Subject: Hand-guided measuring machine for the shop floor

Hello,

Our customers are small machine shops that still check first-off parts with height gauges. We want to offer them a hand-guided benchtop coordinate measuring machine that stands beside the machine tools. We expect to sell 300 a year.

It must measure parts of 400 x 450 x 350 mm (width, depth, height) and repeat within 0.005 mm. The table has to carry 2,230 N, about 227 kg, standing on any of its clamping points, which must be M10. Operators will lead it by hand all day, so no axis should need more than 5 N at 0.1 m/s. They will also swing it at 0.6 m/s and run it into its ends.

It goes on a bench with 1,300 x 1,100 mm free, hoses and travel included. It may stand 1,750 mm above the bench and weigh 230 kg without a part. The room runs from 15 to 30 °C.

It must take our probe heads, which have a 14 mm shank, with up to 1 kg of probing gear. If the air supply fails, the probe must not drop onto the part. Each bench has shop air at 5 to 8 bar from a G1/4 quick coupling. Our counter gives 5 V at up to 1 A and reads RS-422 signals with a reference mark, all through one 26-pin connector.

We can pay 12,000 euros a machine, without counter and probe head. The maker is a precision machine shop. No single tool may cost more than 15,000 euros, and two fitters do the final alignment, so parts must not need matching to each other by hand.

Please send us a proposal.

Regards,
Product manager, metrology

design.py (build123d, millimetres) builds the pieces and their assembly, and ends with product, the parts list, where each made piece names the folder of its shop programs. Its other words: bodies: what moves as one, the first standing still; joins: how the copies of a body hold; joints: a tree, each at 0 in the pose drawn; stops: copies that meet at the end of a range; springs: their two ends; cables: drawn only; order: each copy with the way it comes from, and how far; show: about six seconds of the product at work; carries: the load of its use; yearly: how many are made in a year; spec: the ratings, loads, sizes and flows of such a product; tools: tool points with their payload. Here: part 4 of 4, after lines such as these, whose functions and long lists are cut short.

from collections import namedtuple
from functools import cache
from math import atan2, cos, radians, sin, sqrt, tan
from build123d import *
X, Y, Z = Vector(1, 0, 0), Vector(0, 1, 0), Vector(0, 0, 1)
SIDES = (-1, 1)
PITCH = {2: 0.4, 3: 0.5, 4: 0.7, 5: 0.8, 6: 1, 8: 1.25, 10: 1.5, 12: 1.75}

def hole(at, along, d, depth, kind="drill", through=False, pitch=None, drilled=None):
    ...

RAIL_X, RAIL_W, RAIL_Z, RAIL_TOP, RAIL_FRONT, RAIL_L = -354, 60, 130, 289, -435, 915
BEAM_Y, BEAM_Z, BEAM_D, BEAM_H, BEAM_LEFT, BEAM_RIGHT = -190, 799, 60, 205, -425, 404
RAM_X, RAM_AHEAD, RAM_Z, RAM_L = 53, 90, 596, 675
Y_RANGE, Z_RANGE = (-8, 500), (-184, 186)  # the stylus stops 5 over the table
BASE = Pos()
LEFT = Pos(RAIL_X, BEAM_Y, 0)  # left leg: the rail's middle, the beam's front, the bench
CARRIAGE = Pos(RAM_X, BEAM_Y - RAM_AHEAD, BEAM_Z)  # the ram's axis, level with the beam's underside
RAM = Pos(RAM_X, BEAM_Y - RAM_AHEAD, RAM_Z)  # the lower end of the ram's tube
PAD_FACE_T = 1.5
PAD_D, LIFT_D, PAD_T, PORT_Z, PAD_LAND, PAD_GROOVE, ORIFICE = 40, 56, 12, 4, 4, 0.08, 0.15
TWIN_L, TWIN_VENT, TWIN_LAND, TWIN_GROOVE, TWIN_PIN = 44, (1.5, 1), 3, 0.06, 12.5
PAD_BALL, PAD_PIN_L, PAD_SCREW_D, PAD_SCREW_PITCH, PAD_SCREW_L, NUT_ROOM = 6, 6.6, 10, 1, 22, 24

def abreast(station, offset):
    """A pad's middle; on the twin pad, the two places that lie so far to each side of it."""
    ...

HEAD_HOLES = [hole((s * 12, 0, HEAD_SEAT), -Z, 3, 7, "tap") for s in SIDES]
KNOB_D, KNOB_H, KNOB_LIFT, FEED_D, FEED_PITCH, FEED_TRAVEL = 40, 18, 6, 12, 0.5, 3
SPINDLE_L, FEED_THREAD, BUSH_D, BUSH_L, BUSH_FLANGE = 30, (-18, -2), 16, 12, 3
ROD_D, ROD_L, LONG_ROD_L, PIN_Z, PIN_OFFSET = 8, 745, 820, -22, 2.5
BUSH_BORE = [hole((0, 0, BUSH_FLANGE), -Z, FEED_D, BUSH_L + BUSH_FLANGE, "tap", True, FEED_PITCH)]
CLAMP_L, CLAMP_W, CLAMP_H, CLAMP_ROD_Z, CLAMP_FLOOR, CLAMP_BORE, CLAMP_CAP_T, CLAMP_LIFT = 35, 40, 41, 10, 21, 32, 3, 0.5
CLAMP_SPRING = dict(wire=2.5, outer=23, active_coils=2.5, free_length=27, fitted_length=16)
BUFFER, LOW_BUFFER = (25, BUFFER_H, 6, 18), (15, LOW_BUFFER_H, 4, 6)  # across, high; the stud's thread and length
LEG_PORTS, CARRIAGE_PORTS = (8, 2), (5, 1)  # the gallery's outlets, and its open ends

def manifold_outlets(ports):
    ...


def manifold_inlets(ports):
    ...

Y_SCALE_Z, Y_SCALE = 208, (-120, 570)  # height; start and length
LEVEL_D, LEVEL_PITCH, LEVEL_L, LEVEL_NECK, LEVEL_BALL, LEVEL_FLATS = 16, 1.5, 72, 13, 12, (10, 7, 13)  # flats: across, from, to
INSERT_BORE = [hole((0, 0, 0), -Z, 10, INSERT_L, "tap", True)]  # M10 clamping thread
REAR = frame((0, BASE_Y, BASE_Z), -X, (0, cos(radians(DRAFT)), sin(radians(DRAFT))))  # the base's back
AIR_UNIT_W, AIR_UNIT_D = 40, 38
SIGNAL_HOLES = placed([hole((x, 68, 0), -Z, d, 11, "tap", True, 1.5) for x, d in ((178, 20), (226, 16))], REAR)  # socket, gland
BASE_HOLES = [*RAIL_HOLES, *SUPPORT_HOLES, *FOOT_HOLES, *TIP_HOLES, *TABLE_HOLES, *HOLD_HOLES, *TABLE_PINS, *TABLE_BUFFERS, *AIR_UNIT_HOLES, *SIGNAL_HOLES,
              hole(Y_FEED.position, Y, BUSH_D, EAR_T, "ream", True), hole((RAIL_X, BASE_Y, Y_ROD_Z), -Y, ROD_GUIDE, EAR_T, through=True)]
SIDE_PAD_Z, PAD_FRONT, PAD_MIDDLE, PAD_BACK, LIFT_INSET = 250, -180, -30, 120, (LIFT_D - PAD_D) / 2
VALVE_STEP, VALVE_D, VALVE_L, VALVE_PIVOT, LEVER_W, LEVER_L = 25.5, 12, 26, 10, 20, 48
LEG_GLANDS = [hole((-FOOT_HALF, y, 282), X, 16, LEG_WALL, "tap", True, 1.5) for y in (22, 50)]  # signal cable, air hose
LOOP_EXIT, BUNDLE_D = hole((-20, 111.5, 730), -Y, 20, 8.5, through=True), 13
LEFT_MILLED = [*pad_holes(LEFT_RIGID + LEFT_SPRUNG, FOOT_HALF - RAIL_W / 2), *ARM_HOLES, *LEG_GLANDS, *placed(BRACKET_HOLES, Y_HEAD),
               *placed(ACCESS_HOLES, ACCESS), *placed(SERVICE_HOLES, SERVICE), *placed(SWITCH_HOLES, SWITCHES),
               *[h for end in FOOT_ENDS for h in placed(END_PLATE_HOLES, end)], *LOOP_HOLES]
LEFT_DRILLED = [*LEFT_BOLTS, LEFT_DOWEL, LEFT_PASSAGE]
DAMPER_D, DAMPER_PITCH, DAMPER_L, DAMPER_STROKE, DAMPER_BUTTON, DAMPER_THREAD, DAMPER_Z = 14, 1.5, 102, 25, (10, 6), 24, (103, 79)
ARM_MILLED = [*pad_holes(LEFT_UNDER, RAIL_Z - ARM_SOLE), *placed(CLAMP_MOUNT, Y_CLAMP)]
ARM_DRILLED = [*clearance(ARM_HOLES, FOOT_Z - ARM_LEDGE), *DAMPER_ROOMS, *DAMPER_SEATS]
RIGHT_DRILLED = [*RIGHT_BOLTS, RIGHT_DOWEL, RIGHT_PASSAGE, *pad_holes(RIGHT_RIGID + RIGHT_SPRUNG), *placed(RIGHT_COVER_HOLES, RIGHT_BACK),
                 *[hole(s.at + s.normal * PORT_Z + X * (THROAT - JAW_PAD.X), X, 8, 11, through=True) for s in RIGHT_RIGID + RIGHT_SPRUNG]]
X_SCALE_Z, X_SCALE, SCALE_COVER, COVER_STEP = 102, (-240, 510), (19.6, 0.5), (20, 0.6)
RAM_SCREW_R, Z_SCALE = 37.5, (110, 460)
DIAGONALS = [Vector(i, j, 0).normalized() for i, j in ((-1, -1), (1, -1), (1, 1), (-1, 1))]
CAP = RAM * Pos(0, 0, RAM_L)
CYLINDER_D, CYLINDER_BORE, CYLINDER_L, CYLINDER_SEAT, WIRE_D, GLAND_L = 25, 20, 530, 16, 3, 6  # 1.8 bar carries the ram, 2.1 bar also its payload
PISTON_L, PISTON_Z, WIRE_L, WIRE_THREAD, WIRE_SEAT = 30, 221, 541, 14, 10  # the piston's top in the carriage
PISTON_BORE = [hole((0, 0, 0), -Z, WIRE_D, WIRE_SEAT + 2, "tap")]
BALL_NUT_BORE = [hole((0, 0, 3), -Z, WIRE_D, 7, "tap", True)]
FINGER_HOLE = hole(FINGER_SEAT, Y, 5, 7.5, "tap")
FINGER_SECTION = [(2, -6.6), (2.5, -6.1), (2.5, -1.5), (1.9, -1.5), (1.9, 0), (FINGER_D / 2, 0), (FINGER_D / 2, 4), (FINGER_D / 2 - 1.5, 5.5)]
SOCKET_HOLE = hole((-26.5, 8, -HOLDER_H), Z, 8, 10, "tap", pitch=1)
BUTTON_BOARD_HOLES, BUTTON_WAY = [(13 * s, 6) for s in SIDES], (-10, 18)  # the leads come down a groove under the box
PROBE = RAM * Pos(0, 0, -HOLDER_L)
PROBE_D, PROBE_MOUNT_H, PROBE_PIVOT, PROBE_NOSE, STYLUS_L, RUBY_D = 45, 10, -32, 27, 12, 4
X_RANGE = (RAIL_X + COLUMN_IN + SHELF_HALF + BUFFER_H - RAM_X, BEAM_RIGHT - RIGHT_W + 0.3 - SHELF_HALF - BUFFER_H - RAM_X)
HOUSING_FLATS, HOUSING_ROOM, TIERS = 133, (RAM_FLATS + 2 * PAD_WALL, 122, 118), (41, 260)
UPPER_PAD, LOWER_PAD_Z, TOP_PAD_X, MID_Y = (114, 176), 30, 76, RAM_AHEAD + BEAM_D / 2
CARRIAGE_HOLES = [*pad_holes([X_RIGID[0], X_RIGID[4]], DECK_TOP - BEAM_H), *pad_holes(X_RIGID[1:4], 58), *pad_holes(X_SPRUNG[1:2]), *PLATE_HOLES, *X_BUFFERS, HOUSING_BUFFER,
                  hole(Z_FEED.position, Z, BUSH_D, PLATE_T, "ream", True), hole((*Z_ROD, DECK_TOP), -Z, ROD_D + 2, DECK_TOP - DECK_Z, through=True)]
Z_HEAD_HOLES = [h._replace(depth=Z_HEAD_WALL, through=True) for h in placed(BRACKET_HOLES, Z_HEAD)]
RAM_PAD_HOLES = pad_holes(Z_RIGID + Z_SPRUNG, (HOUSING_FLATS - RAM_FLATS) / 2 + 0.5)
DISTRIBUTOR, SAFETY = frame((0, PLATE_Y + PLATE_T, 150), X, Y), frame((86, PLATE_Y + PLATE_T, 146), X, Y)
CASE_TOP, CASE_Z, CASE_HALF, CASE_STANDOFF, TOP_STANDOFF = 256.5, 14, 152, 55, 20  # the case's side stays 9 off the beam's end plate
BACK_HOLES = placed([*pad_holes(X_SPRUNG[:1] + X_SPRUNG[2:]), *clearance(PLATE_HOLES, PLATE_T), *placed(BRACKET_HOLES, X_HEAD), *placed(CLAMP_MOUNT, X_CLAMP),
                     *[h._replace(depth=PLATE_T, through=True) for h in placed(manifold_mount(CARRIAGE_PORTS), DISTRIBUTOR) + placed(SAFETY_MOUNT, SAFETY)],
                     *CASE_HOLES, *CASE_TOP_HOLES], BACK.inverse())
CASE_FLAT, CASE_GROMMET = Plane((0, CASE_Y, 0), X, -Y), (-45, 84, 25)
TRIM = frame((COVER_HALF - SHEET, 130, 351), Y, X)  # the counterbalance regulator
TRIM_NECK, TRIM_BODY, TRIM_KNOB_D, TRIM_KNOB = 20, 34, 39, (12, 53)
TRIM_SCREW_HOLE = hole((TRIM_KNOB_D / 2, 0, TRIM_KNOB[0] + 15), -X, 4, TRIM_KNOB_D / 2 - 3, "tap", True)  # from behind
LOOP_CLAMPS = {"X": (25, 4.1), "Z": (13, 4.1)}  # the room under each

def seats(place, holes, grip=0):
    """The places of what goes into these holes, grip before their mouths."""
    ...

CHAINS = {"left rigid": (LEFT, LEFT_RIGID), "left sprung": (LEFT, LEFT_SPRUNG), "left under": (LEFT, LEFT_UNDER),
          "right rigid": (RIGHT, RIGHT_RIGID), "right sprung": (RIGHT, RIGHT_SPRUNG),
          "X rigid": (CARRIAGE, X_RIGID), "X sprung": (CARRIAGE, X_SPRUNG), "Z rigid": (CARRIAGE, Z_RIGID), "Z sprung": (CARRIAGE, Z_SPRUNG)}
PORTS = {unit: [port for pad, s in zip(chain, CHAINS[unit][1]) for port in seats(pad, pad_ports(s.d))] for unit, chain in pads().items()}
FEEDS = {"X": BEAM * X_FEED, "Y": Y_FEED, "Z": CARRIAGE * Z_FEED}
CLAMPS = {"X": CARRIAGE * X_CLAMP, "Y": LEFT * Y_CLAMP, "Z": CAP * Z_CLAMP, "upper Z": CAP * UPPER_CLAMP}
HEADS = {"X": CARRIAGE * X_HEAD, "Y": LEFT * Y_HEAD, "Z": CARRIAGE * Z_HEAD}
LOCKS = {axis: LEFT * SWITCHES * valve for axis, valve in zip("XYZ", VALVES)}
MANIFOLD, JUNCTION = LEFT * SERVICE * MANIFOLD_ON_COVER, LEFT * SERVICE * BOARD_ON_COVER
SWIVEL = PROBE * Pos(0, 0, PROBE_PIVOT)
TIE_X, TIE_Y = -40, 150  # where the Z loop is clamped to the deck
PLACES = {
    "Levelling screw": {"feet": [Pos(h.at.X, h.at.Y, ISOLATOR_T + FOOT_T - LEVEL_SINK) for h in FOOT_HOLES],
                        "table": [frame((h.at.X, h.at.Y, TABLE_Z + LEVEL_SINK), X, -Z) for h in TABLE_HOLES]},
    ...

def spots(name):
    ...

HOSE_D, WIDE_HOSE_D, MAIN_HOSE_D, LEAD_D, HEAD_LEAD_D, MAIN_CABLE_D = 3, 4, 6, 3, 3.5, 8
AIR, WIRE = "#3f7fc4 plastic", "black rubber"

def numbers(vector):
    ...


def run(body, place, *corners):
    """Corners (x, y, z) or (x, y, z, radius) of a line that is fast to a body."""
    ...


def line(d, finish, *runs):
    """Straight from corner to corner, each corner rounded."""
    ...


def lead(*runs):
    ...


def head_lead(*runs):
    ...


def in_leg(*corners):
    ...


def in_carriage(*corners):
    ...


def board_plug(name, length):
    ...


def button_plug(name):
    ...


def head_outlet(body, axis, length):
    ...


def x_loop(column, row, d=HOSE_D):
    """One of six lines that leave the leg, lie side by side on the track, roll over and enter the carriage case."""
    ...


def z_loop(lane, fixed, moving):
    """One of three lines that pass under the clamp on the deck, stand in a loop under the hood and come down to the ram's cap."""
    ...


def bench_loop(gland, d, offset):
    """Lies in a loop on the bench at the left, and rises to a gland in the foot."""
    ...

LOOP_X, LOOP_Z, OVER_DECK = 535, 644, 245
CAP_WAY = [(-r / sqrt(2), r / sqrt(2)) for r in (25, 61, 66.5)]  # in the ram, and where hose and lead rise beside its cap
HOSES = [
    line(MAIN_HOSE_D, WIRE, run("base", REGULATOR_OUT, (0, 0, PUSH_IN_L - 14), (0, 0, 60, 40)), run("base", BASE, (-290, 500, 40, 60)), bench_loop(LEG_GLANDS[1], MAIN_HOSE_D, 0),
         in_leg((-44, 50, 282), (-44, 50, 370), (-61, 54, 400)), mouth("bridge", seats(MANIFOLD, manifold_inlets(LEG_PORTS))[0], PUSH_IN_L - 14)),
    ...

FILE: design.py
# Supply: one rail, 5 V from the separate readout through the base's socket, fused at 0.75 A on the junction board; it draws 0.47 A.
# Each read head (0.15 A) has an 8-core lead to its plug on that board: 5 V, ground, and three RS-422 pairs (A, B, reference mark) that run on to the readout's counters.
# The ram's 6-core lead takes 5 V and ground to the button board and brings back three buttons and the probe's contact, which a Schmitt trigger cleans.
# The main cable and the socket have 26 ways: nine pairs from the heads, three buttons, the probe's trigger, and two each for 5 V and ground.
# The cores for 5 V and ground are 0.34 mm2 in the main cable and 0.22 mm2 in the heads' leads
# There is no motor, fan or electric brake, and so no stop button: the rod clamps are opened by air, and shut when it fails.
LEADS = [
    line(MAIN_CABLE_D, WIRE, run("base", seats(BASE, SIGNAL_HOLES)[0], (0, 0, -12), (0, 0, -45, 24)), run("base", seats(BASE, SIGNAL_HOLES)[1], (0, 0, -45, 24), (0, 0, 70, 40)),
         run("base", BASE, (-300, 520, 30, 60)), bench_loop(LEG_GLANDS[0], MAIN_CABLE_D, 15), in_leg((-41, 22, 282), (-41, 22, 325), (-20, 30, 380)), board_plug("main", 40)[::-1]),
    head_lead(head_outlet("bridge", "Y", 26), in_leg((-48, 61, 250), (-48, 61, 340), (-40, 79, 420)), board_plug("Y", 20)[::-1]),
    head_lead(board_plug("X", 25), in_leg((-20, 86, 680)), x_loop(0, -1, HEAD_LEAD_D), in_carriage((-45, 199, 120), (-26, 196, 213), (-25, 157, 213)), head_outlet("carriage", "X", 12)[::-1]),
    head_lead(board_plug("Z", 48), in_leg((-12, 78, 680)), x_loop(1, 1, HEAD_LEAD_D), in_carriage((-36, 222, OVER_DECK + 5), (-30, 130, OVER_DECK + 5), (-30, 110, 287), (-30, 72, 287), (-50, 55, 287)),
              head_outlet("carriage", "Z", 114)[::-1]),
    lead(board_plug("ram", 32), in_leg((-20, 78, 680)), x_loop(0, 1), in_carriage((-46, 214, OVER_DECK - 8)), z_loop(-1, (TIE_X - 4.5, 116), CAP_WAY[2]),
         run("ram", CAP, (*CAP_WAY[2], 6), (*CAP_WAY[0], 6)),
         run("ram", RAM, (*CAP_WAY[0], 80), *[(BUTTON_WAY[0] + 1, BUTTON_WAY[1], z) for z in (30, -50)]), button_plug("ram")),
    line(2, WIRE, run("ram", seats(RAM, [SOCKET_HOLE])[0], (0, 0, -8), (0, 0, -45)),
         run("ram", RAM, *[(BUTTON_WAY[0] - 2, BUTTON_WAY[1] - 2, z) for z in (17, -50)]), button_plug("probe")),
    line(2.5, WIRE, run("ram", seats(RAM, [SOCKET_HOLE])[0], (0, 0, 17), (0, 0, 31)), run("ram", RAM, (-47, 8, -59)), run("ram", PROBE, (-47, 0, -6), (-PROBE_D / 2 - 3, 0, -6))),
]
CABLES = HOSES + LEADS


# ================================================================ the product
def copies(name, *units):
    """The names of a piece's copies in these units, or of all."""
    owners = [unit for unit, places in PLACES[name].items() for _ in places]
    return [f"{name}-{k + 1}" for k, unit in enumerate(owners) if unit in units or not units]


def one(*names):
    return [f"{name}-1" for name in names]


def body(units, *singles):
    return one(*singles) + [copy for name in PLACES for copy in copies(name, *units)]


def place_of(copy):
    name, number = copy.rsplit("-", 1)
    return spots(name)[int(number) - 1]


def point(place, *at):
    return numbers((place * Pos(*at)).position)


def outward(place):
    return Plane(place).z_dir


def put(names, way=None, travel=0):
    names = [names] if isinstance(names, str) else names
    return {"put": names, "from": numbers(way), "travel": travel} if way else {"put": names}


def fit(name, units, travel, sense=1):
    """Puts copies in along their own axes."""
    ways = {}
    for copy in copies(name, *units):
        ways.setdefault(tuple(numbers(outward(place_of(copy)) * sense)), []).append(copy)
    return [put(names, Vector(way), travel) for way, names in ways.items()]


def group(name, *steps):
    return {"group": name, "steps": [*steps]}


def tapped(holes):
    return [{"male": False, "d": h.d, "pitch": h.pitch, "from": numbers(h.at), "to": numbers(h.at + h.along * h.depth)} for h in holes if h.kind == "tap"]


def stud(d, pitch, z0, z1):
    return [{"male": True, "d": d, "pitch": pitch, "from": [0, 0, z0], "to": [0, 0, z1]}]


def made(material, finish, threads=None, folder=None):
    return {"material": material, "finish": finish, **({"threads": threads} if threads else {}), **({"folder": folder} if folder else {})}


def bought(name, material, finish, grams, threads=None, **more):
    return {"bought": name, "material": material, "finish": finish, "grams": grams, **({"threads": threads} if threads else {}), **more}


BAR, CAST, SHEET_METAL, BRASS, STAINLESS, HARD, ACETAL = ("aluminium 6061-T6", "aluminium A356", "aluminium 5052-H32", "brass C360", "stainless steel 303",
                                                          "stainless steel 420", "acetal (POM)")
DARK, LIGHT, GREY, YELLOW, BLACK, HARD_COAT = "#5f5a5a paint", "#b4b0b0 paint", "#a5a19c paint", "#e2b422 paint", "#1c1c1e paint", "#1b1b1e anodised"
G_QUARTER, G_EIGHTH = (13.16, 1.337), (9.73, 0.907)
AIR_PORTS = tapped([hole((s * AIR_UNIT_W / 2, 0, AIR_UNIT_D / 2), -s * X, G_QUARTER[0], 10, "tap", pitch=G_QUARTER[1]) for s in SIDES])
LOCK_VALVE, TRIM_VALVE = "3/2 toggle valve, latching, panel mount M12x1, barbs for 3 mm hose", "precision relieving regulator 0 to 4 bar, constant bleed, panel mount M20x1"
DAMPER_UNIT = f"self-compensating hydraulic shock absorber M{DAMPER_D}x{DAMPER_PITCH}, stroke {DAMPER_STROKE}, 25 J, spring return"
PROBE_UNIT = "indexable touch-trigger probe head, 14 mm shank, 5 V"

MADE = {
    "Base": made(CAST, DARK, tapped(BASE_HOLES)), "Guide rail": made(BAR, HARD_COAT), "Support rail": made(BAR, HARD_COAT),
    "Levelling screw": made(HARD, "stainless steel", stud(LEVEL_D, LEVEL_PITCH, LEVEL_NECK, LEVEL_L)), "Foot disc": made("steel C45", "blackened steel"),
    "Isolation pad": made("rubber NBR", "black rubber"), "Table insert": made(STAINLESS, "stainless steel", tapped(INSERT_BORE)), "Table seat": made(HARD, "stainless steel"),
    "Air pad": made(BAR, HARD_COAT), "Lifting pad": made(BAR, HARD_COAT), "Twin pad": made(BAR, HARD_COAT),
    "Pad screw": made(HARD, "stainless steel", stud(PAD_SCREW_D, PAD_SCREW_PITCH, 0, PAD_SCREW_L)), "Ball stud": made(HARD, "stainless steel"),
    "Left leg": made(CAST, LIGHT, tapped(LEFT_MILLED + LEFT_DRILLED)), "Right leg": made(CAST, LIGHT, tapped(RIGHT_DRILLED)), "Beam": made(BAR, HARD_COAT),
    "Left beam end": made(BAR, HARD_COAT), "Right beam end": made(BAR, HARD_COAT), "Cable track": made(SHEET_METAL, BLACK), "Scale cover": made("PET", "clear"),
    "Foot end plate": made(SHEET_METAL, BLACK), "Access plate": made(SHEET_METAL, LIGHT), "Service cover": made(SHEET_METAL, LIGHT),
    "Switch plate": made(SHEET_METAL, "#d2d0cc paint"), "Right leg cover": made(SHEET_METAL, LIGHT), "Clamp arm": made(BAR, HARD_COAT, tapped(ARM_MILLED + ARM_DRILLED)),
    "Manifold": made(BAR, "aluminium"), "Distributor": made(BAR, "aluminium"), "Junction board": made("FR4", "green plastic"), "Button board": made("FR4", "green plastic"),
    "Head bracket": made(SHEET_METAL, "aluminium"), "Feed bush": made(BRASS, "brass", tapped(BUSH_BORE)),
    "Bright feed knob": made(BAR, "aluminium", stud(FEED_D, FEED_PITCH, *FEED_THREAD), "feed_knob"),
    "Black feed knob": made(BAR, HARD_COAT, stud(FEED_D, FEED_PITCH, *FEED_THREAD), "feed_knob"),
    "Feed rod": made(STAINLESS, "stainless steel"), "Long feed rod": made(STAINLESS, "stainless steel"),
    "Clamp body": made(BAR, "aluminium"), "Clamp piston": made(BRASS, "brass"), "Clamp spring": made("spring steel", "blackened steel"), "Clamp cap": made(SHEET_METAL, "aluminium"),
    "Carriage": made(CAST, BLACK, tapped(CARRIAGE_HOLES + RAM_PAD_HOLES + Z_HEAD_HOLES)), "Back plate": made(BAR, HARD_COAT, tapped(BACK_HOLES)),
    "Anchor post": made(BAR, "aluminium"), "Anchor arm": made(BAR, "aluminium"), "Anchor seat": made(STAINLESS, "stainless steel"),
    "Counterbalance piston": made(BRASS, "brass", tapped(PISTON_BORE)),
    "Piston wire": made("stainless steel 304", "stainless steel", stud(WIRE_D, PITCH[WIRE_D], 0, WIRE_THREAD) + stud(WIRE_D, PITCH[WIRE_D], WIRE_L - WIRE_THREAD, WIRE_L)),
    "Ball nut": made(BRASS, "brass", tapped(BALL_NUT_BORE)), "Carriage case": made(SHEET_METAL, YELLOW), "Ram hood": made(SHEET_METAL, GREY),
    "Trim knob": made(ACETAL, "black plastic", tapped([TRIM_SCREW_HOLE])), "Left cheek": made("ABS", YELLOW), "Right cheek": made("ABS", YELLOW), "Ram cover": made("ABS", GREY),
    "Ram": made(BAR, HARD_COAT), "Ram cap": made(BAR, "aluminium"), "Counterbalance cylinder": made(BAR, "aluminium"), "Wire gland": made(BRASS, "brass"),
    "Probe holder": made(BAR, HARD_COAT, tapped([FINGER_HOLE])), "Finger pad": made(BAR, "aluminium", stud(FINGER_HOLE.d, FINGER_HOLE.pitch, FINGER_SECTION[0][1], FINGER_SECTION[2][1])),
    "Button box": made("ABS", "black plastic"), "Pad seat": made(HARD, "stainless steel"),
}
STANDARD = {
    "Guide rail screw": "ISO4762 M8x70", "Support rail screw": "ISO4762 M8x40", "Levelling nut": "ISO4035 M16x1.5", "Anti-tip bolt": "ISO4017 M12x50",
    "Anti-tip nut": "ISO4032 M12", "Table pin": "ISO2338 8x24", "Air unit screw": "ISO4762 M4x45", "Cable gland": "GLAND M16", "Port plug": "ISO4026 M3x4",
    "Pad nut": "ISO4035 M10x1", "Beam bolt": "ISO4762 M8x35", "Beam dowel": "ISO2338 6x20", "Beam end screw": "ISO7380 M5x16", "Small screw": "ISO7380 M3x8",
    "Cover screw": "ISO7380 M4x8", "Lock valve nut": "ISO4035 M12x1", "Manifold screw": "ISO7380 M4x25", "Manifold nut": "ISO4032 M4", "Board screw": "ISO7380 M3x5",
    "Arm screw": "ISO4762 M8x45", "Feed pin": "ISO2338 2x14", "Stem seal": "ORING 5.5x1.5", "Piston seal": "ORING 29x1.5", "Clamp screw": "ISO4762 M4x50",
    "Back plate screw": "ISO4762 M6x25", "Post screw": "ISO4762 M6x35", "Anchor screw": "ISO4762 M5x25", "Wire nut": "ISO4032 M3", "Trim nut": "ISO4035 M20x1",
    "Cheek screw": "ISO7380 M4x10", "Ram cover screw": "ISO10642 M3x8", "Ram screw": "ISO4762 M4x30", "Button board screw": "TAPPING 2.2x6.5", "Button box screw": "ISO7380 M3x25",
    "Trim knob screw": "ISO4026 M4x16", "Pad ring": "ORING 6x1.5", "Table bolt": "ISO4017 M10x180", "Table washer": "ISO7089 M10", "Damper nut": "ISO4035 M14x1.5", "Anchor dowel": "ISO2338 3x16",
}
UNITS = {
    "Table": bought("granite surface plate 560 x 750 x 75, lapped, core-drilled and slotted to order", "granite", "#3c3a3a stone", 91000),
    **{f"{axis} scale": bought(f"gold-plated steel tape scale, 20 um pitch, with one optical reference mark at its middle, self-adhesive, {scale[1]} long", "stainless steel", "#c9a54a plated", 10) for axis, scale in zip("XYZ", (X_SCALE, Y_SCALE, Z_SCALE))},
    "Read head": bought("optical encoder read head 5 V 0.75 W, RS-422 outputs A, B and reference mark", "aluminium", "black plastic", 35, tapped(HEAD_HOLES)),
    "Air filter": bought("self-draining air filter G1/4, 10 bar", "aluminium", "grey paint", 220, AIR_PORTS),
    "Supply regulator": bought("lockable pressure regulator G1/4, 0.5 to 8 bar", "aluminium", "grey paint", 200,
                               AIR_PORTS + tapped([hole((0, -4, AIR_UNIT_D), -Z, G_EIGHTH[0], 10, "tap", pitch=G_EIGHTH[1])])),
    "Gauge": bought("pressure gauge 40, 0 to 10 bar, G1/8 back entry", "brass", "black plastic", 55, stud(*G_EIGHTH, 0, -8)),
    "Air inlet": bought("quick-coupling plug G1/4, DN 7.2", "brass", "brass", 22, stud(*G_QUARTER, 0, -8)),
    "Outlet fitting": bought("push-in fitting G1/4 for 6 mm hose", "brass", "nickel", 18, stud(*G_QUARTER, 0, -8)),
    "Main fitting": bought("push-in fitting M6 for 6 mm hose", "brass", "nickel", 7, stud(6, 1, 0, -5)),
    "Branch fitting": bought("push-in fitting M6 for 4 mm hose", "brass", "nickel", 5, stud(6, 1, 0, -5)),
    "Hose barb": bought("barbed fitting M3 for 3 mm hose", "brass", "nickel", 0.5, stud(3, 0.5, 0, -3)),
    "Elbow barb": bought("adjustable barbed elbow M3 for 3 mm hose", "brass", "nickel", 1.8, stud(3, 0.5, 0, -3)),
    "Cylinder barb": bought("barbed fitting M5 for 4 mm hose", "brass", "nickel", 2, stud(5, 0.8, 0, -5)),
    "Running nipple": bought("running nipple G1/4 x 18", "brass", "brass", 12, stud(*G_QUARTER, -9, 9)),
    "Restrictor": bought(f"jewel orifice {ORIFICE} mm in a 2 mm brass holder", "brass", "brass", 0.05),
    "Disc springs": bought("stack of three disc springs DIN 2093 B 12.5", "spring steel", "blackened steel", 1.1, flexible=True),
    **{f"{name} face": bought(f"carbon graphite plate {size} x {PAD_FACE_T}, grooved and lapped once bonded", "carbon graphite", "#2e2e30 stone", grams)
       for name, size, grams in (("Air pad", PAD_D, 3.4), ("Lifting pad", LIFT_D, 6.6), ("Twin pad", f"{PAD_D} x {TWIN_L}", 4.6))},
    "Table springs": bought("stack of five disc springs DIN 2093 A 20, 7.75 high when free, 1400 N as fitted", "spring steel", "blackened steel", 10),
    "Damper": bought(DAMPER_UNIT, "steel", "blackened steel", 85, stud(DAMPER_D, DAMPER_PITCH, -DAMPER_STROKE - DAMPER_BUTTON[1], -DAMPER_STROKE - DAMPER_BUTTON[1] - DAMPER_L)),
    "Damper plunger": bought(DAMPER_UNIT, "steel", "chrome", 7),
    "Signal socket": bought("M27 panel socket, 26 pins, M20 thread", "brass", "nickel", 60, stud(20, 1.5, 0, -12)),
    "Lock valve": bought(LOCK_VALVE, "brass", "black paint", 25, stud(VALVE_D, 1, 0, -14)), "Lock lever": bought(LOCK_VALVE, "PA6", "black plastic", 5),
    "Safety valve": bought("3/2 pilot valve, trip pressure adjustable 1 to 3 bar, set to 1.3, barbs for 3 and 4 mm hose", "aluminium", "aluminium", 32),
    "Trim regulator": bought(TRIM_VALVE, "aluminium", "black plastic", 90, stud(TRIM_NECK, 1, 0, 15)),
    "Trim spindle": bought(TRIM_VALVE, "brass", "brass", 14),
    "Board standoff": bought("hexagon standoff M3 x 8, tapped through", "brass", "brass", 1, tapped([hole((0, 0, 8), -Z, 3, 8, "tap")])),

    **{name: bought(f"male-female hexagon standoff M4 x {length} + 6", "brass", "nickel", length // 3, stud(4, 0.7, 0, -6) + tapped([hole((0, 0, length), -Z, 4, 10, "tap")]))
       for name, length in (("Long standoff", CASE_STANDOFF), ("Short standoff", TOP_STANDOFF))},
    **{name: bought(f"rubber buffer {d} x {height} with stud M{thread}", "rubber", "black rubber", grams, stud(thread, PITCH[thread], 0, -length))
       for name, (d, height, thread, length), grams in (("Buffer", BUFFER, 19), ("Ram buffer", LOW_BUFFER, 5), ("Table buffer", LOW_BUFFER, 5))},
    **{name: bought(f"split rubber grommet for a {d} mm hole and a {BUNDLE_D} mm bundle", "rubber", "black rubber", 2) for name, d in (("Leg grommet", LOOP_EXIT.d), ("Case grommet", CASE_GROMMET[2]))},
    "Lead grommet": bought("split rubber slot grommet 8 x 12 for a 3 mm lead", "rubber", "black rubber", 0.7),
    **{name: bought(f"self-adhesive flat cable clamp, {LOOP_CLAMPS[axis][0]} wide", "PA6", "black plastic", 1.5) for name, axis in (("Track clamp", "X"), ("Deck clamp", "Z"))},
    "Hole plug": bought("rubber blanking plug for a 14 mm hole", "rubber", "black rubber", 0.7),
    "Clamping lever": bought("flat adjustable clamping lever M5 x 16", "zinc", "black paint", 16, stud(5, 0.8, 0, -16)),
    "Spring plunger": bought("ball spring plunger M6 x 26", "steel", "blackened steel", 4, stud(6, 1, 2, 26)),
    "Probe socket": bought("probe socket, 5 pins, M8 x 1 thread", "brass", "nickel", 4, stud(8, 1, 0, -8)), "Probe plug": bought("probe plug, 5 pins, keyed", "brass", "nickel", 6),
    "Probe head": bought(PROBE_UNIT, "aluminium", "black plastic", 80), "Probe body": bought(PROBE_UNIT, "aluminium", "black plastic", 90),
    "Probe swivel": bought(PROBE_UNIT, "stainless steel", "#2a2a2c paint", 45, tapped([hole((0, 0, -PROBE_NOSE), Z, 2, 4, "tap")])),
    "Stylus": bought("stylus M2, 4 mm ruby ball", "stainless steel", "stainless steel", 0.5, stud(2, 0.4, 0, 3)),
    "Button": bought("tactile switch 6 x 6 x 9.5, surface mount", "PA6", "grey plastic", 0.3),
}
PIECES = {**{name: {"folder": name.lower().replace(" ", "_"), **piece} for name, piece in MADE.items()}, **{name: {"bought": size} for name, size in STANDARD.items()}, **UNITS}

KNOB = {"X": "Black feed knob-1", "Y": "Bright feed knob-1", "Z": "Black feed knob-2"}
ROD = {"X": "Long feed rod-1", "Y": "Feed rod-1", "Z": "Feed rod-2"}
FEED_ON, CLAMP_ON = {"X": "bridge", "Y": "base", "Z": "carriage"}, {"X": "carriage", "Y": "bridge", "Z": "ram", "upper Z": "ram"}
BUSH_IN = {"X": "Left beam end-1", "Y": "Base-1", "Z": "Carriage-1"}


def of(name, axis):
    return f"{name}-{[*CLAMPS].index(axis) + 1}"


BODIES = {
    "base": [],
    "bridge": body(["left leg", "right leg", "left rigid", "left sprung", "left under", "right rigid", "right sprung", "beam", "foot ends", "track", "switch plate", "access plate",
                    "service cover", "manifold", "junction", "Y head", "Y bracket", "Y clamp", "X bush"],
                   "Left leg", "Right leg", "Beam", "Left beam end", "Right beam end", "Cable track", "X scale", "Scale cover", "Access plate", "Service cover", "Switch plate",
                   "Right leg cover", "Manifold", "Main fitting", "Junction board", "Leg grommet", "Clamp arm", "Track clamp"),
    "carriage": body(["carriage", "X rigid", "X sprung", "Z rigid", "Z sprung", "distributor", "case", "hood", "cheeks", "ram cover", "counterbalance",
                      "X head", "X bracket", "Z head", "Z bracket", "X clamp", "Z bush"],
                     "Carriage", "Back plate", "Distributor", "Safety valve", "Anchor post", "Anchor arm", "Counterbalance piston", "Piston wire", "Ball nut", "Anchor seat",
                     "Deck clamp", "Carriage case", "Case grommet", "Ram hood", "Trim regulator", "Trim nut", "Left cheek", "Right cheek", "Ram cover"),
    "ram": body(["ram cap", "holder", "buttons", "Z clamp", "upper Z clamp"], "Ram", "Z scale", "Ram cap", "Counterbalance cylinder", "Wire gland", "Probe holder", "Finger pad", "Clamping lever",
                "Spring plunger", "Probe socket", "Probe plug", "Button box", "Button board", "Probe head", "Cylinder barb", "Lead grommet"),
    "probe body": one("Probe body"),
    "stylus": one("Probe swivel", "Stylus"),
    "trim knob": one("Trim spindle", "Trim knob", "Trim knob screw"),
    **{f"{axis} knob": [KNOB[axis], ROD[axis], of("Feed pin", axis)] for axis in "XYZ"},
    **{f"{axis} jaw": body([f"{axis} jaw"]) for axis in CLAMPS},
    **{f"{axis} lever": body([f"{axis} lock"]) for axis in "XYZ"},
}


def main_axis(axis, on, moves, at, way, travel):
    """Always floats on air. It is free while its lever is up; with the lever down its clamp grips the feed rod."""
    return {"name": axis, "type": "slide", "on": on, "moves": moves, "at": at, "axis": numbers(way), "range": [*travel],
            "after": {f"{axis} lock": 90, **{f"{clamp} clamp": CLAMP_LIFT for clamp in CLAMPS if clamp.endswith(axis)}}, "holds_by": [of("Clamp piston", axis), ROD[axis]]}


FEED_TURN = 360 * FEED_TRAVEL / FEED_PITCH
JOINTS = [
    main_axis("Y", "base", "bridge", point(LEFT, 0, PAD_MIDDLE, SIDE_PAD_Z), Y, Y_RANGE),
    main_axis("X", "bridge", "carriage", point(CARRIAGE, 0, MID_Y, BEAM_H / 2), X, X_RANGE),
    main_axis("Z", "carriage", "ram", point(CARRIAGE, 0, 0, sum(TIERS) / 2), Z, Z_RANGE),
    *[{"name": f"{axis} feed", "type": "screw", "on": FEED_ON[axis], "moves": f"{axis} knob", "at": point(FEEDS[axis], 0, 0, 0), "axis": numbers(outward(FEEDS[axis])),
       "pitch": FEED_PITCH, "range": [-FEED_TURN, FEED_TURN]} for axis in "XYZ"],
    *[{"name": f"{axis} clamp", "type": "slide", "on": CLAMP_ON[axis], "moves": f"{axis} jaw", "at": point(CLAMPS[axis], 0, 0, CLAMP_FLOOR), "axis": numbers(outward(CLAMPS[axis])),
       "range": [0, CLAMP_LIFT]} for axis in CLAMPS],
    *[{"name": f"{axis} lock", "type": "hinge", "on": "bridge", "moves": f"{axis} lever", "at": point(LOCKS[axis], 0, 0, VALVE_PIVOT), "axis": numbers(-X), "range": [0, 90],
       "holds_by": [of("Lock valve", axis), of("Lock lever", axis)]} for axis in "XYZ"],
    {"name": "trim", "type": "hinge", "on": "carriage", "moves": "trim knob", "at": point(CARRIAGE * TRIM, 0, 0, 0), "axis": numbers(X)},
    {"name": "probe turn", "type": "hinge", "on": "ram", "moves": "probe body", "at": point(PROBE, 0, 0, -PROBE_MOUNT_H), "axis": numbers(Z), "range": [-180, 180],
     "holds_by": one("Probe head", "Probe body")},
    {"name": "probe tilt", "type": "hinge", "on": "probe body", "moves": "stylus", "at": point(SWIVEL, 0, 0, 0), "axis": numbers(-X), "range": [0, 90],
     "holds_by": one("Probe body", "Probe swivel")},
]
STOPS = [{"joint": joint, "at": at, "between": pair} for joint, at, pair in (
    ("Y", Y_RANGE[0], ["Damper plunger-1", "Base-1"]), ("Y", Y_RANGE[1], ["Damper plunger-2", "Base-1"]),
    ("X", X_RANGE[0], ["Buffer-1", "Left leg-1"]), ("X", X_RANGE[1], ["Buffer-2", "Right leg-1"]),
    ("Z", Z_RANGE[0], ["Ram buffer-1", "Ram cap-1"]), ("Z", Z_RANGE[1], ["Ram buffer-2", "Anchor arm-1"]),
    *[(f"{axis} feed", s * FEED_TURN, [copy, of("Feed bush", axis)]) for axis in "XYZ" for s, copy in zip(SIDES, (KNOB[axis], of("Feed pin", axis)))])]


def pads_of(unit):
    """The pads of one hose, in its order."""
    left = {name: iter(copies(name, unit)) for name in ("Air pad", "Lifting pad", "Twin pad")}
    return [next(left["Twin pad" if s.mount == "twin" else "Lifting pad" if s.d == LIFT_D else "Air pad"]) for s in CHAINS[unit][1]]


def face_of(pad):
    return pad.replace("pad", "pad face")


def in_pads(name, unit):
    """Each jewel or ring of one hose's pads, with its pad: the twin pad has two."""
    return [*zip(copies(name, unit), [pad for pad, s in zip(pads_of(unit), CHAINS[unit][1]) for _ in abreast(s, TWIN_PIN)])]


# Glue is retaining compound on round seats, epoxy under the beam and in the granite, and the backing of tapes and clamps.
# Each air fitting, nipple and port plug goes in with thread sealant
JOINS = [
    *[[copy, "Table-1", "glue"] for copy in copies("Table insert") + copies("Table seat", "bonded")], *[["Table-1", seat, "rests"] for seat in copies("Table seat")],
    *[[seat, screw, "rests"] for seat, screw in zip(copies("Table seat"), copies("Levelling screw", "table"))],
    *[[screw, disc, "rests"] for screw, disc in zip(copies("Levelling screw", "feet"), copies("Foot disc"))],
    *[[pad, disc, "glue"] for pad, disc in zip(copies("Isolation pad"), copies("Foot disc"))],
    *[[pin, "Base-1", "press"] for pin in copies("Table pin")], *[[plug, "Beam-1", "press"] for plug in copies("Hole plug")],
    [*one("Ball nut", "Anchor seat"), "rests"], [*one("Anchor seat", "Anchor arm"), "rests"], *[[pin, "Anchor post-1", "press"] for pin in copies("Anchor dowel")],
    *[[jewel, pad, "glue"] for unit in CHAINS for jewel, pad in in_pads("Restrictor", unit)],
    *[[face_of(pad), pad, "glue"] for unit in CHAINS for pad in pads_of(unit)],
    *[[pin, "Left leg-1", "glue"] for pin in copies("Ball stud", "left rigid")], [*copies("Ball stud", "X rigid"), "Carriage-1", "glue"],
    *[[pin, leg, "press"] for pin, leg in zip(copies("Beam dowel"), one("Left leg", "Right leg"))],
    *[[of("Feed bush", axis), BUSH_IN[axis], "glue"] for axis in "XYZ"], *[[of("Feed pin", axis), KNOB[axis], "press"] for axis in "XYZ"],
    *[[*one(a, b), "glue"] for a, b in (("Beam", "Left leg"), ("X scale", "Beam"), ("Scale cover", "Beam"), ("Y scale", "Guide rail"), ("Z scale", "Ram"),
                                        ("Counterbalance cylinder", "Ram cap"), ("Wire gland", "Ram cap"), ("Track clamp", "Cable track"), ("Deck clamp", "Carriage"))],
    [*one("Lead grommet", "Ram cap"), "press"], *[[button, "Button board-1", "solder"] for button in copies("Button")],
    [*one("Probe plug", "Probe socket"), "press"],  # it latches, and pulls out by its sleeve
]


def pad_steps(unit, way_out):
    """Ball screws and studs first; then each pad, with its jewel, ring and barbs, is pushed onto its ball. The screws stand half a turn back until the way is in."""
    steps = fit("Pad screw", [unit], 30) + fit("Ball stud", [unit], 10, -1)
    ports = copies("Hose barb", unit) + copies("Port plug", unit)
    stacks = copies("Disc springs", unit)
    for k, pad in enumerate(pads_of(unit)):
        normal = outward(place_of(pad))
        seat = fit("Pad seat", [unit], 8) if pad in copies("Twin pad") else []
        inside = [put(copy, normal * s, 5) for name, s in zip(("Restrictor", "Pad ring"), SIDES) for copy, owner in in_pads(name, unit) if owner == pad]
        fittings = [put(port, outward(place_of(port)), 8) for port in ports[2 * k:2 * k + 2]]
        away = {"path": [numbers(-normal * 8), numbers(way_out(place_of(pad).position))]}
        steps += [{"put": [stack], **away} for stack in stacks[k:k + 1]]
        steps += [group(pad, put(pad), put(face_of(pad), -normal, 5), *seat, *inside, *fittings), {"put": [f"@{pad}"], **away}]
    return steps


def lock_steps(*units):
    """With the way in and the air on, gaps and preloads are set, and the screws locked."""
    return fit("Pad nut", units, 14)


def head_steps(axis):
    way = outward(HEADS[axis])
    return [group(f"{axis} head", put(of("Read head", axis)), put(of("Head bracket", axis), way, 5), *fit("Small screw", [f"{axis} head"], 10)),
            put(f"@{axis} head", way, 60), *fit("Small screw", [f"{axis} bracket"], 20)]


def clamp_steps(axis):
    way = outward(CLAMPS[axis])
    seals = [{"put": [of(seal, axis)], "in_place": "opened"} for seal in ("Stem seal", "Piston seal")]
    barb = [step for name in ("Hose barb", "Elbow barb", "Port plug") for step in fit(name, [f"{axis} clamp"], 8)]
    return [put(of("Clamp body", axis), way, 45), *barb, group(f"{axis} jaw", put(of("Clamp piston", axis)), *seals),
            put(f"@{axis} jaw", way, 30), put(of("Clamp spring", axis), way, 16), put(of("Clamp cap", axis), way, 5), *fit("Clamp screw", [f"{axis} clamp"], 52)]


def feed_steps(axis):
    """Air holds the clamp open while the rod goes through it."""
    way = outward(FEEDS[axis])
    return [group(f"{axis} feed", put(KNOB[axis]), put(of("Feed bush", axis), -way, 30), put(ROD[axis], -way, 14), *fit("Feed pin", [f"{axis} feed"], 14)),
            put(f"@{axis} feed", way, LONG_ROD_L + 40)]


BASE_STEPS = [
    put("Base-1"), *fit("Levelling screw", ["table"], 80, -1), *fit("Levelling nut", ["table"], 50), *fit("Table buffer", [], 10),
    *[step for bolt, nut in [*zip(copies("Levelling screw", "feet"), copies("Levelling nut", "feet")), *zip(copies("Anti-tip bolt"), copies("Anti-tip nut"))]
      for step in (group(bolt, put(bolt), put(nut, Z, 70)), put(f"@{bolt}", -Z, 60))],
    *[step for disc, pad in zip(copies("Foot disc"), copies("Isolation pad")) for step in (put(disc, -Z, 20), put(pad, -Z, 10))],
    *fit("Table pin", [], 20), put("Guide rail-1", Z, 60), *fit("Guide rail screw", [], 80), put("Y scale-1", -X, 10), put("Support rail-1", X, 40), *fit("Support rail screw", [], 50),
    group("air set", put("Air filter-1"), *[put(unit, -X, 12) for unit in ("Running nipple-1", "Air filter-2", "Running nipple-2", "Supply regulator-1")]),
    put("@air set", outward(REAR), 20), *fit("Air unit screw", [], 50), put("Gauge-1", outward(REAR), 15),
    put("Air inlet-1", X, 15), put("Outlet fitting-1", -X, 15), put("Signal socket-1", outward(REAR), 15), *fit("Cable gland", ["air supply"], 15)]
RAM_STEPS = [
    put("Ram-1"), put("Z scale-1", -X, 10),
    group("cap", put("Ram cap-1"), put("Counterbalance cylinder-1", -Z, 20), put("Wire gland-1", Z, 10),
          group("piston", put("Counterbalance piston-1"), group("wire", put("Piston wire-1"), put("Wire nut-2", -Z, 16)), put("@wire", Z, 16)),
          put("@piston", -Z, WIRE_L + CYLINDER_L), put("Cylinder barb-1", DIAGONALS[3], 8), *fit("Ram buffer", ["ram cap"], 10), *clamp_steps("Z"), *clamp_steps("upper Z")),
    put("@cap", Z, CYLINDER_L + 10), *fit("Ram screw", ["ram cap"], 45), put("Lead grommet-1", DIAGONALS[3], 8)]
CARRIAGE_STEPS = [
    put("Carriage-1"), *fit("Buffer", ["carriage"], 22), *fit("Ram buffer", ["carriage"], 10),
    *[step for unit in ("Z rigid", "Z sprung") for step in pad_steps(unit, lambda at: Z * (200 if at.Z > BEAM_Z + BEAM_H / 2 else -200))],
    *pad_steps("X rigid", lambda at: X * (250 if at.X > RAM_X - 1 else -250)), put("Back plate-1", Y, 10), *fit("Back plate screw", [], 30),
    *pad_steps("X sprung", lambda at: X * (250 if at.X > RAM_X - 1 else -250)),
    group("distributor", put("Distributor-1"), *fit("Hose barb", ["distributor"], 8), *fit("Branch fitting", ["distributor"], 8)), put("@distributor", Y, 20),
    put("Safety valve-1", Y, 20), *fit("Manifold screw", ["distributor"], 30), *clamp_steps("X"), *fit("Long standoff", [], 10), *fit("Short standoff", [], 10),
    group("ram", *RAM_STEPS), put("@ram", Z, 600), *lock_steps("Z rigid", "Z sprung"), *head_steps("Z"), put("Probe holder-1", -Z, 10), *fit("Ram screw", ["holder"], 60),
    put("Anchor post-1", Z, 60), *fit("Post screw", [], 40), *fit("Anchor dowel", [], 12), put("Anchor arm-1", Z, 25), *fit("Anchor screw", [], 30),
    put("Anchor seat-1", Z, 18), put("Ball nut-1", Z, 15), put("Wire nut-1", Z, 10), put("Deck clamp-1", Z, 10), *feed_steps("Z")]
LEFT_LEG_STEPS = [
    put("Left leg-1"), *[step for unit in ("left rigid", "left sprung") for step in pad_steps(unit, lambda at: -Z * 150)],
    *fit("Cable gland", ["left leg"], 15), put("Leg grommet-1", Y, 15), *fit("Beam dowel", ["left leg"], 15),
    group("switches", put("Switch plate-1"), *[put([of("Lock valve", axis), of("Lock lever", axis)], -Y, 40) for axis in "XYZ"], *fit("Lock valve nut", [], 35)),
    put("@switches", -Y, 40), *fit("Cover screw", ["switch plate"], 10),
    group("service", put("Service cover-1"), put("Manifold-1", X, 10), *fit("Manifold screw", ["manifold"], 30), *fit("Manifold nut", [], 10), *fit("Hose barb", ["manifold"], 8),
          put("Main fitting-1", -Z, 8), *fit("Branch fitting", ["manifold"], 8), *fit("Board standoff", [], 10), *fit("Board screw", ["service cover"], 8),
          put("Junction board-1", X, 10), *fit("Board screw", ["junction"], 8)),
    put("@service", -X, 40), *fit("Cover screw", ["service cover"], 10)]
RIGHT_LEG_STEPS = [put("Right leg-1"), *[step for unit in ("right rigid", "right sprung") for step in pad_steps(unit, lambda at: -X * 80)], *fit("Beam dowel", ["right leg"], 15),
                   put("Right leg cover-1", Y, 10), *fit("Cover screw", ["right leg"], 10)]
BRIDGE_STEPS = [
    *LEFT_LEG_STEPS, group("beam", put("Beam-1"), put("X scale-1", Y, 5), put("Scale cover-1", Y, 5)), put("@beam", Z, 15), *fit("Beam bolt", ["left leg"], 230),
    group("carriage", *CARRIAGE_STEPS), put("@carriage", X, 560), *lock_steps("X rigid", "X sprung"),
    group("right leg", *RIGHT_LEG_STEPS), put("@right leg", -Z, 15), *fit("Beam bolt", ["right leg"], 230),
    put("Left beam end-1", -X, 10), put("Right beam end-1", X, 10), *fit("Beam end screw", [], 20), put("Cable track-1", Y, 60), *fit("Small screw", ["track"], 12), put("Track clamp-1", Z, 30),
    *fit("Hole plug", [], 10), *head_steps("X"), *feed_steps("X")]
ORDER = [
    *BASE_STEPS, group("bridge", *BRIDGE_STEPS), put("@bridge", Y, RAIL_L + 20), *lock_steps("left rigid", "left sprung", "right rigid", "right sprung"),
    *head_steps("Y"), put("Access plate-1", -X, 10), *fit("Cover screw", ["access plate"], 10),
    *[put(plate, Z, 120) for plate in copies("Foot end plate")], *fit("Small screw", ["foot ends"], 10),
    group("arm", put("Clamp arm-1"), *[put([damper, plunger], outward(place_of(damper)), DAMPER_L) for damper, plunger in zip(copies("Damper"), copies("Damper plunger"))],
          *fit("Damper nut", [], 70), *pad_steps("left under", lambda at: X * 70), *clamp_steps("Y")),
    put("@arm", -X, 90), *fit("Arm screw", [], 50), *lock_steps("left under"), *feed_steps("Y"), *fit("Table seat", ["sliding"], 10),
    group("table", put("Table-1"), *fit("Table insert", [], 30), *fit("Table seat", ["bonded"], 20, -1)), {"put": ["@table"], "path": [[0, 0, 20], [0, -800, 0]]},
    *[step for bolt, stack, washer in zip(*map(copies, ("Table bolt", "Table springs", "Table washer")))
      for step in (group(bolt, put(bolt), put(stack, Z, 185), put(washer, Z, 185)), put(f"@{bolt}", -Z, 185))],
    group("case", put("Carriage case-1"), put("Case grommet-1", Y, 10)), put("@case", Y, 160), *fit("Cover screw", ["case"], 10),
    group("hood", put("Ram hood-1"), put(one("Trim regulator", "Trim spindle"), -X, 40), put("Trim nut-1", X, 40), put("Trim knob-1", X, 30),
          put("Trim knob screw-1", Y, 20)), put("@hood", Z, 540),
    *fit("Cover screw", ["hood"], 10), put("Ram cover-1", -Y, 100), *fit("Ram cover screw", [], 10), put("Left cheek-1", -Y, 120), put("Right cheek-1", -Y, 120), *fit("Cheek screw", [], 12),
    put("Finger pad-1", -Y, 12), put("Probe socket-1", -Z, 12),
    group("buttons", put("Button box-1"), group("button board", put("Button board-1"), *fit("Button", [], 5)), put("@button board", -Y, 25), *fit("Button board screw", [], 25)),
    put("@buttons", Y, 25), *fit("Button box screw", [], 30),
    group("probe", put(one("Probe head", "Probe body", "Probe swivel")), put("Stylus-1", -Z, 6)), put("@probe", -Z, 35), put("Spring plunger-1", X, 20), put("Clamping lever-1", X, 20), put("Probe plug-1", -Z, 8)]

AIR_BAR = 4


def flow(inlet, outlet):
    return {"of": "air", "bar": AIR_BAR, "in": point(inlet, 0, 0, -4), "out": point(outlet, 0, 0, -2), "bore": 1}


FLOWS = [*[flow(seats(place, manifold_inlets(ports))[0], seats(place, manifold_outlets(ports))[k]) for k in (0, -1)
           for place, ports in ((MANIFOLD, LEG_PORTS), (CARRIAGE * DISTRIBUTOR, CARRIAGE_PORTS))], flow(*PORTS["left rigid"][:2]), flow(*PORTS["Z rigid"][2:4])]

UNLOCKED = {**{f"{axis} lock": 90 for axis in "XYZ"}, **{f"{axis} clamp": CLAMP_LIFT for axis in CLAMPS}}
SHOW = [{"move": UNLOCKED, "seconds": 0.6}, {"move": {"X": -238, "Y": 40, "Z": -60}, "seconds": 1.1}, {"move": {"Z": Z_RANGE[0] + 1}, "seconds": 0.5},
        {"move": {"Z": 120, "X": 0, "Y": 280}, "seconds": 1.1}, {"move": {"X": 132, "Y": 480, "Z": -60}, "seconds": 1}, {"move": {"Z": Z_RANGE[0] + 1}, "seconds": 0.5},
        {"move": {"X": 0, "Y": 0, "Z": 0}, "seconds": 1.2}, {"move": dict.fromkeys(UNLOCKED, 0), "seconds": 0.5}, {"move": {"Y feed": 720, "Y": -2 * FEED_PITCH}, "seconds": 0.8}]

product = {
    "name": "Benchtop coordinate measuring machine",
    "yearly": 300,
    "pieces": PIECES,
    "bodies": BODIES,
    "joins": JOINS,
    "joints": JOINTS,
    "stops": STOPS,
    "springs": [{"copy": of("Clamp spring", axis), "from": [f"{axis} jaw", point(CLAMPS[axis], 0, 0, CLAMP_H - CLAMP_SPRING["fitted_length"])],
                 "to": [CLAMP_ON[axis], point(CLAMPS[axis], 0, 0, CLAMP_H)]} for axis in CLAMPS],
    "cables": CABLES,
    "order": ORDER,
    "show": SHOW,
    "tools": [{"on": "Probe holder-1", "at": point(SWIVEL, 0, 0, -PROBE_NOSE - STYLUS_L), "payload_kg": 1}],
    "carries": [{"on": ["Table-1"], "newtons": 2230}],
    "spec": {"grams": 207000, "volts": 5, "mates": [["Table insert-1", "M10"]], "flows": FLOWS,
             "loads": [{"in": copy, "bar": AIR_BAR} for copy in one("Manifold", "Distributor", "Clamp body", "Counterbalance cylinder")]},
}
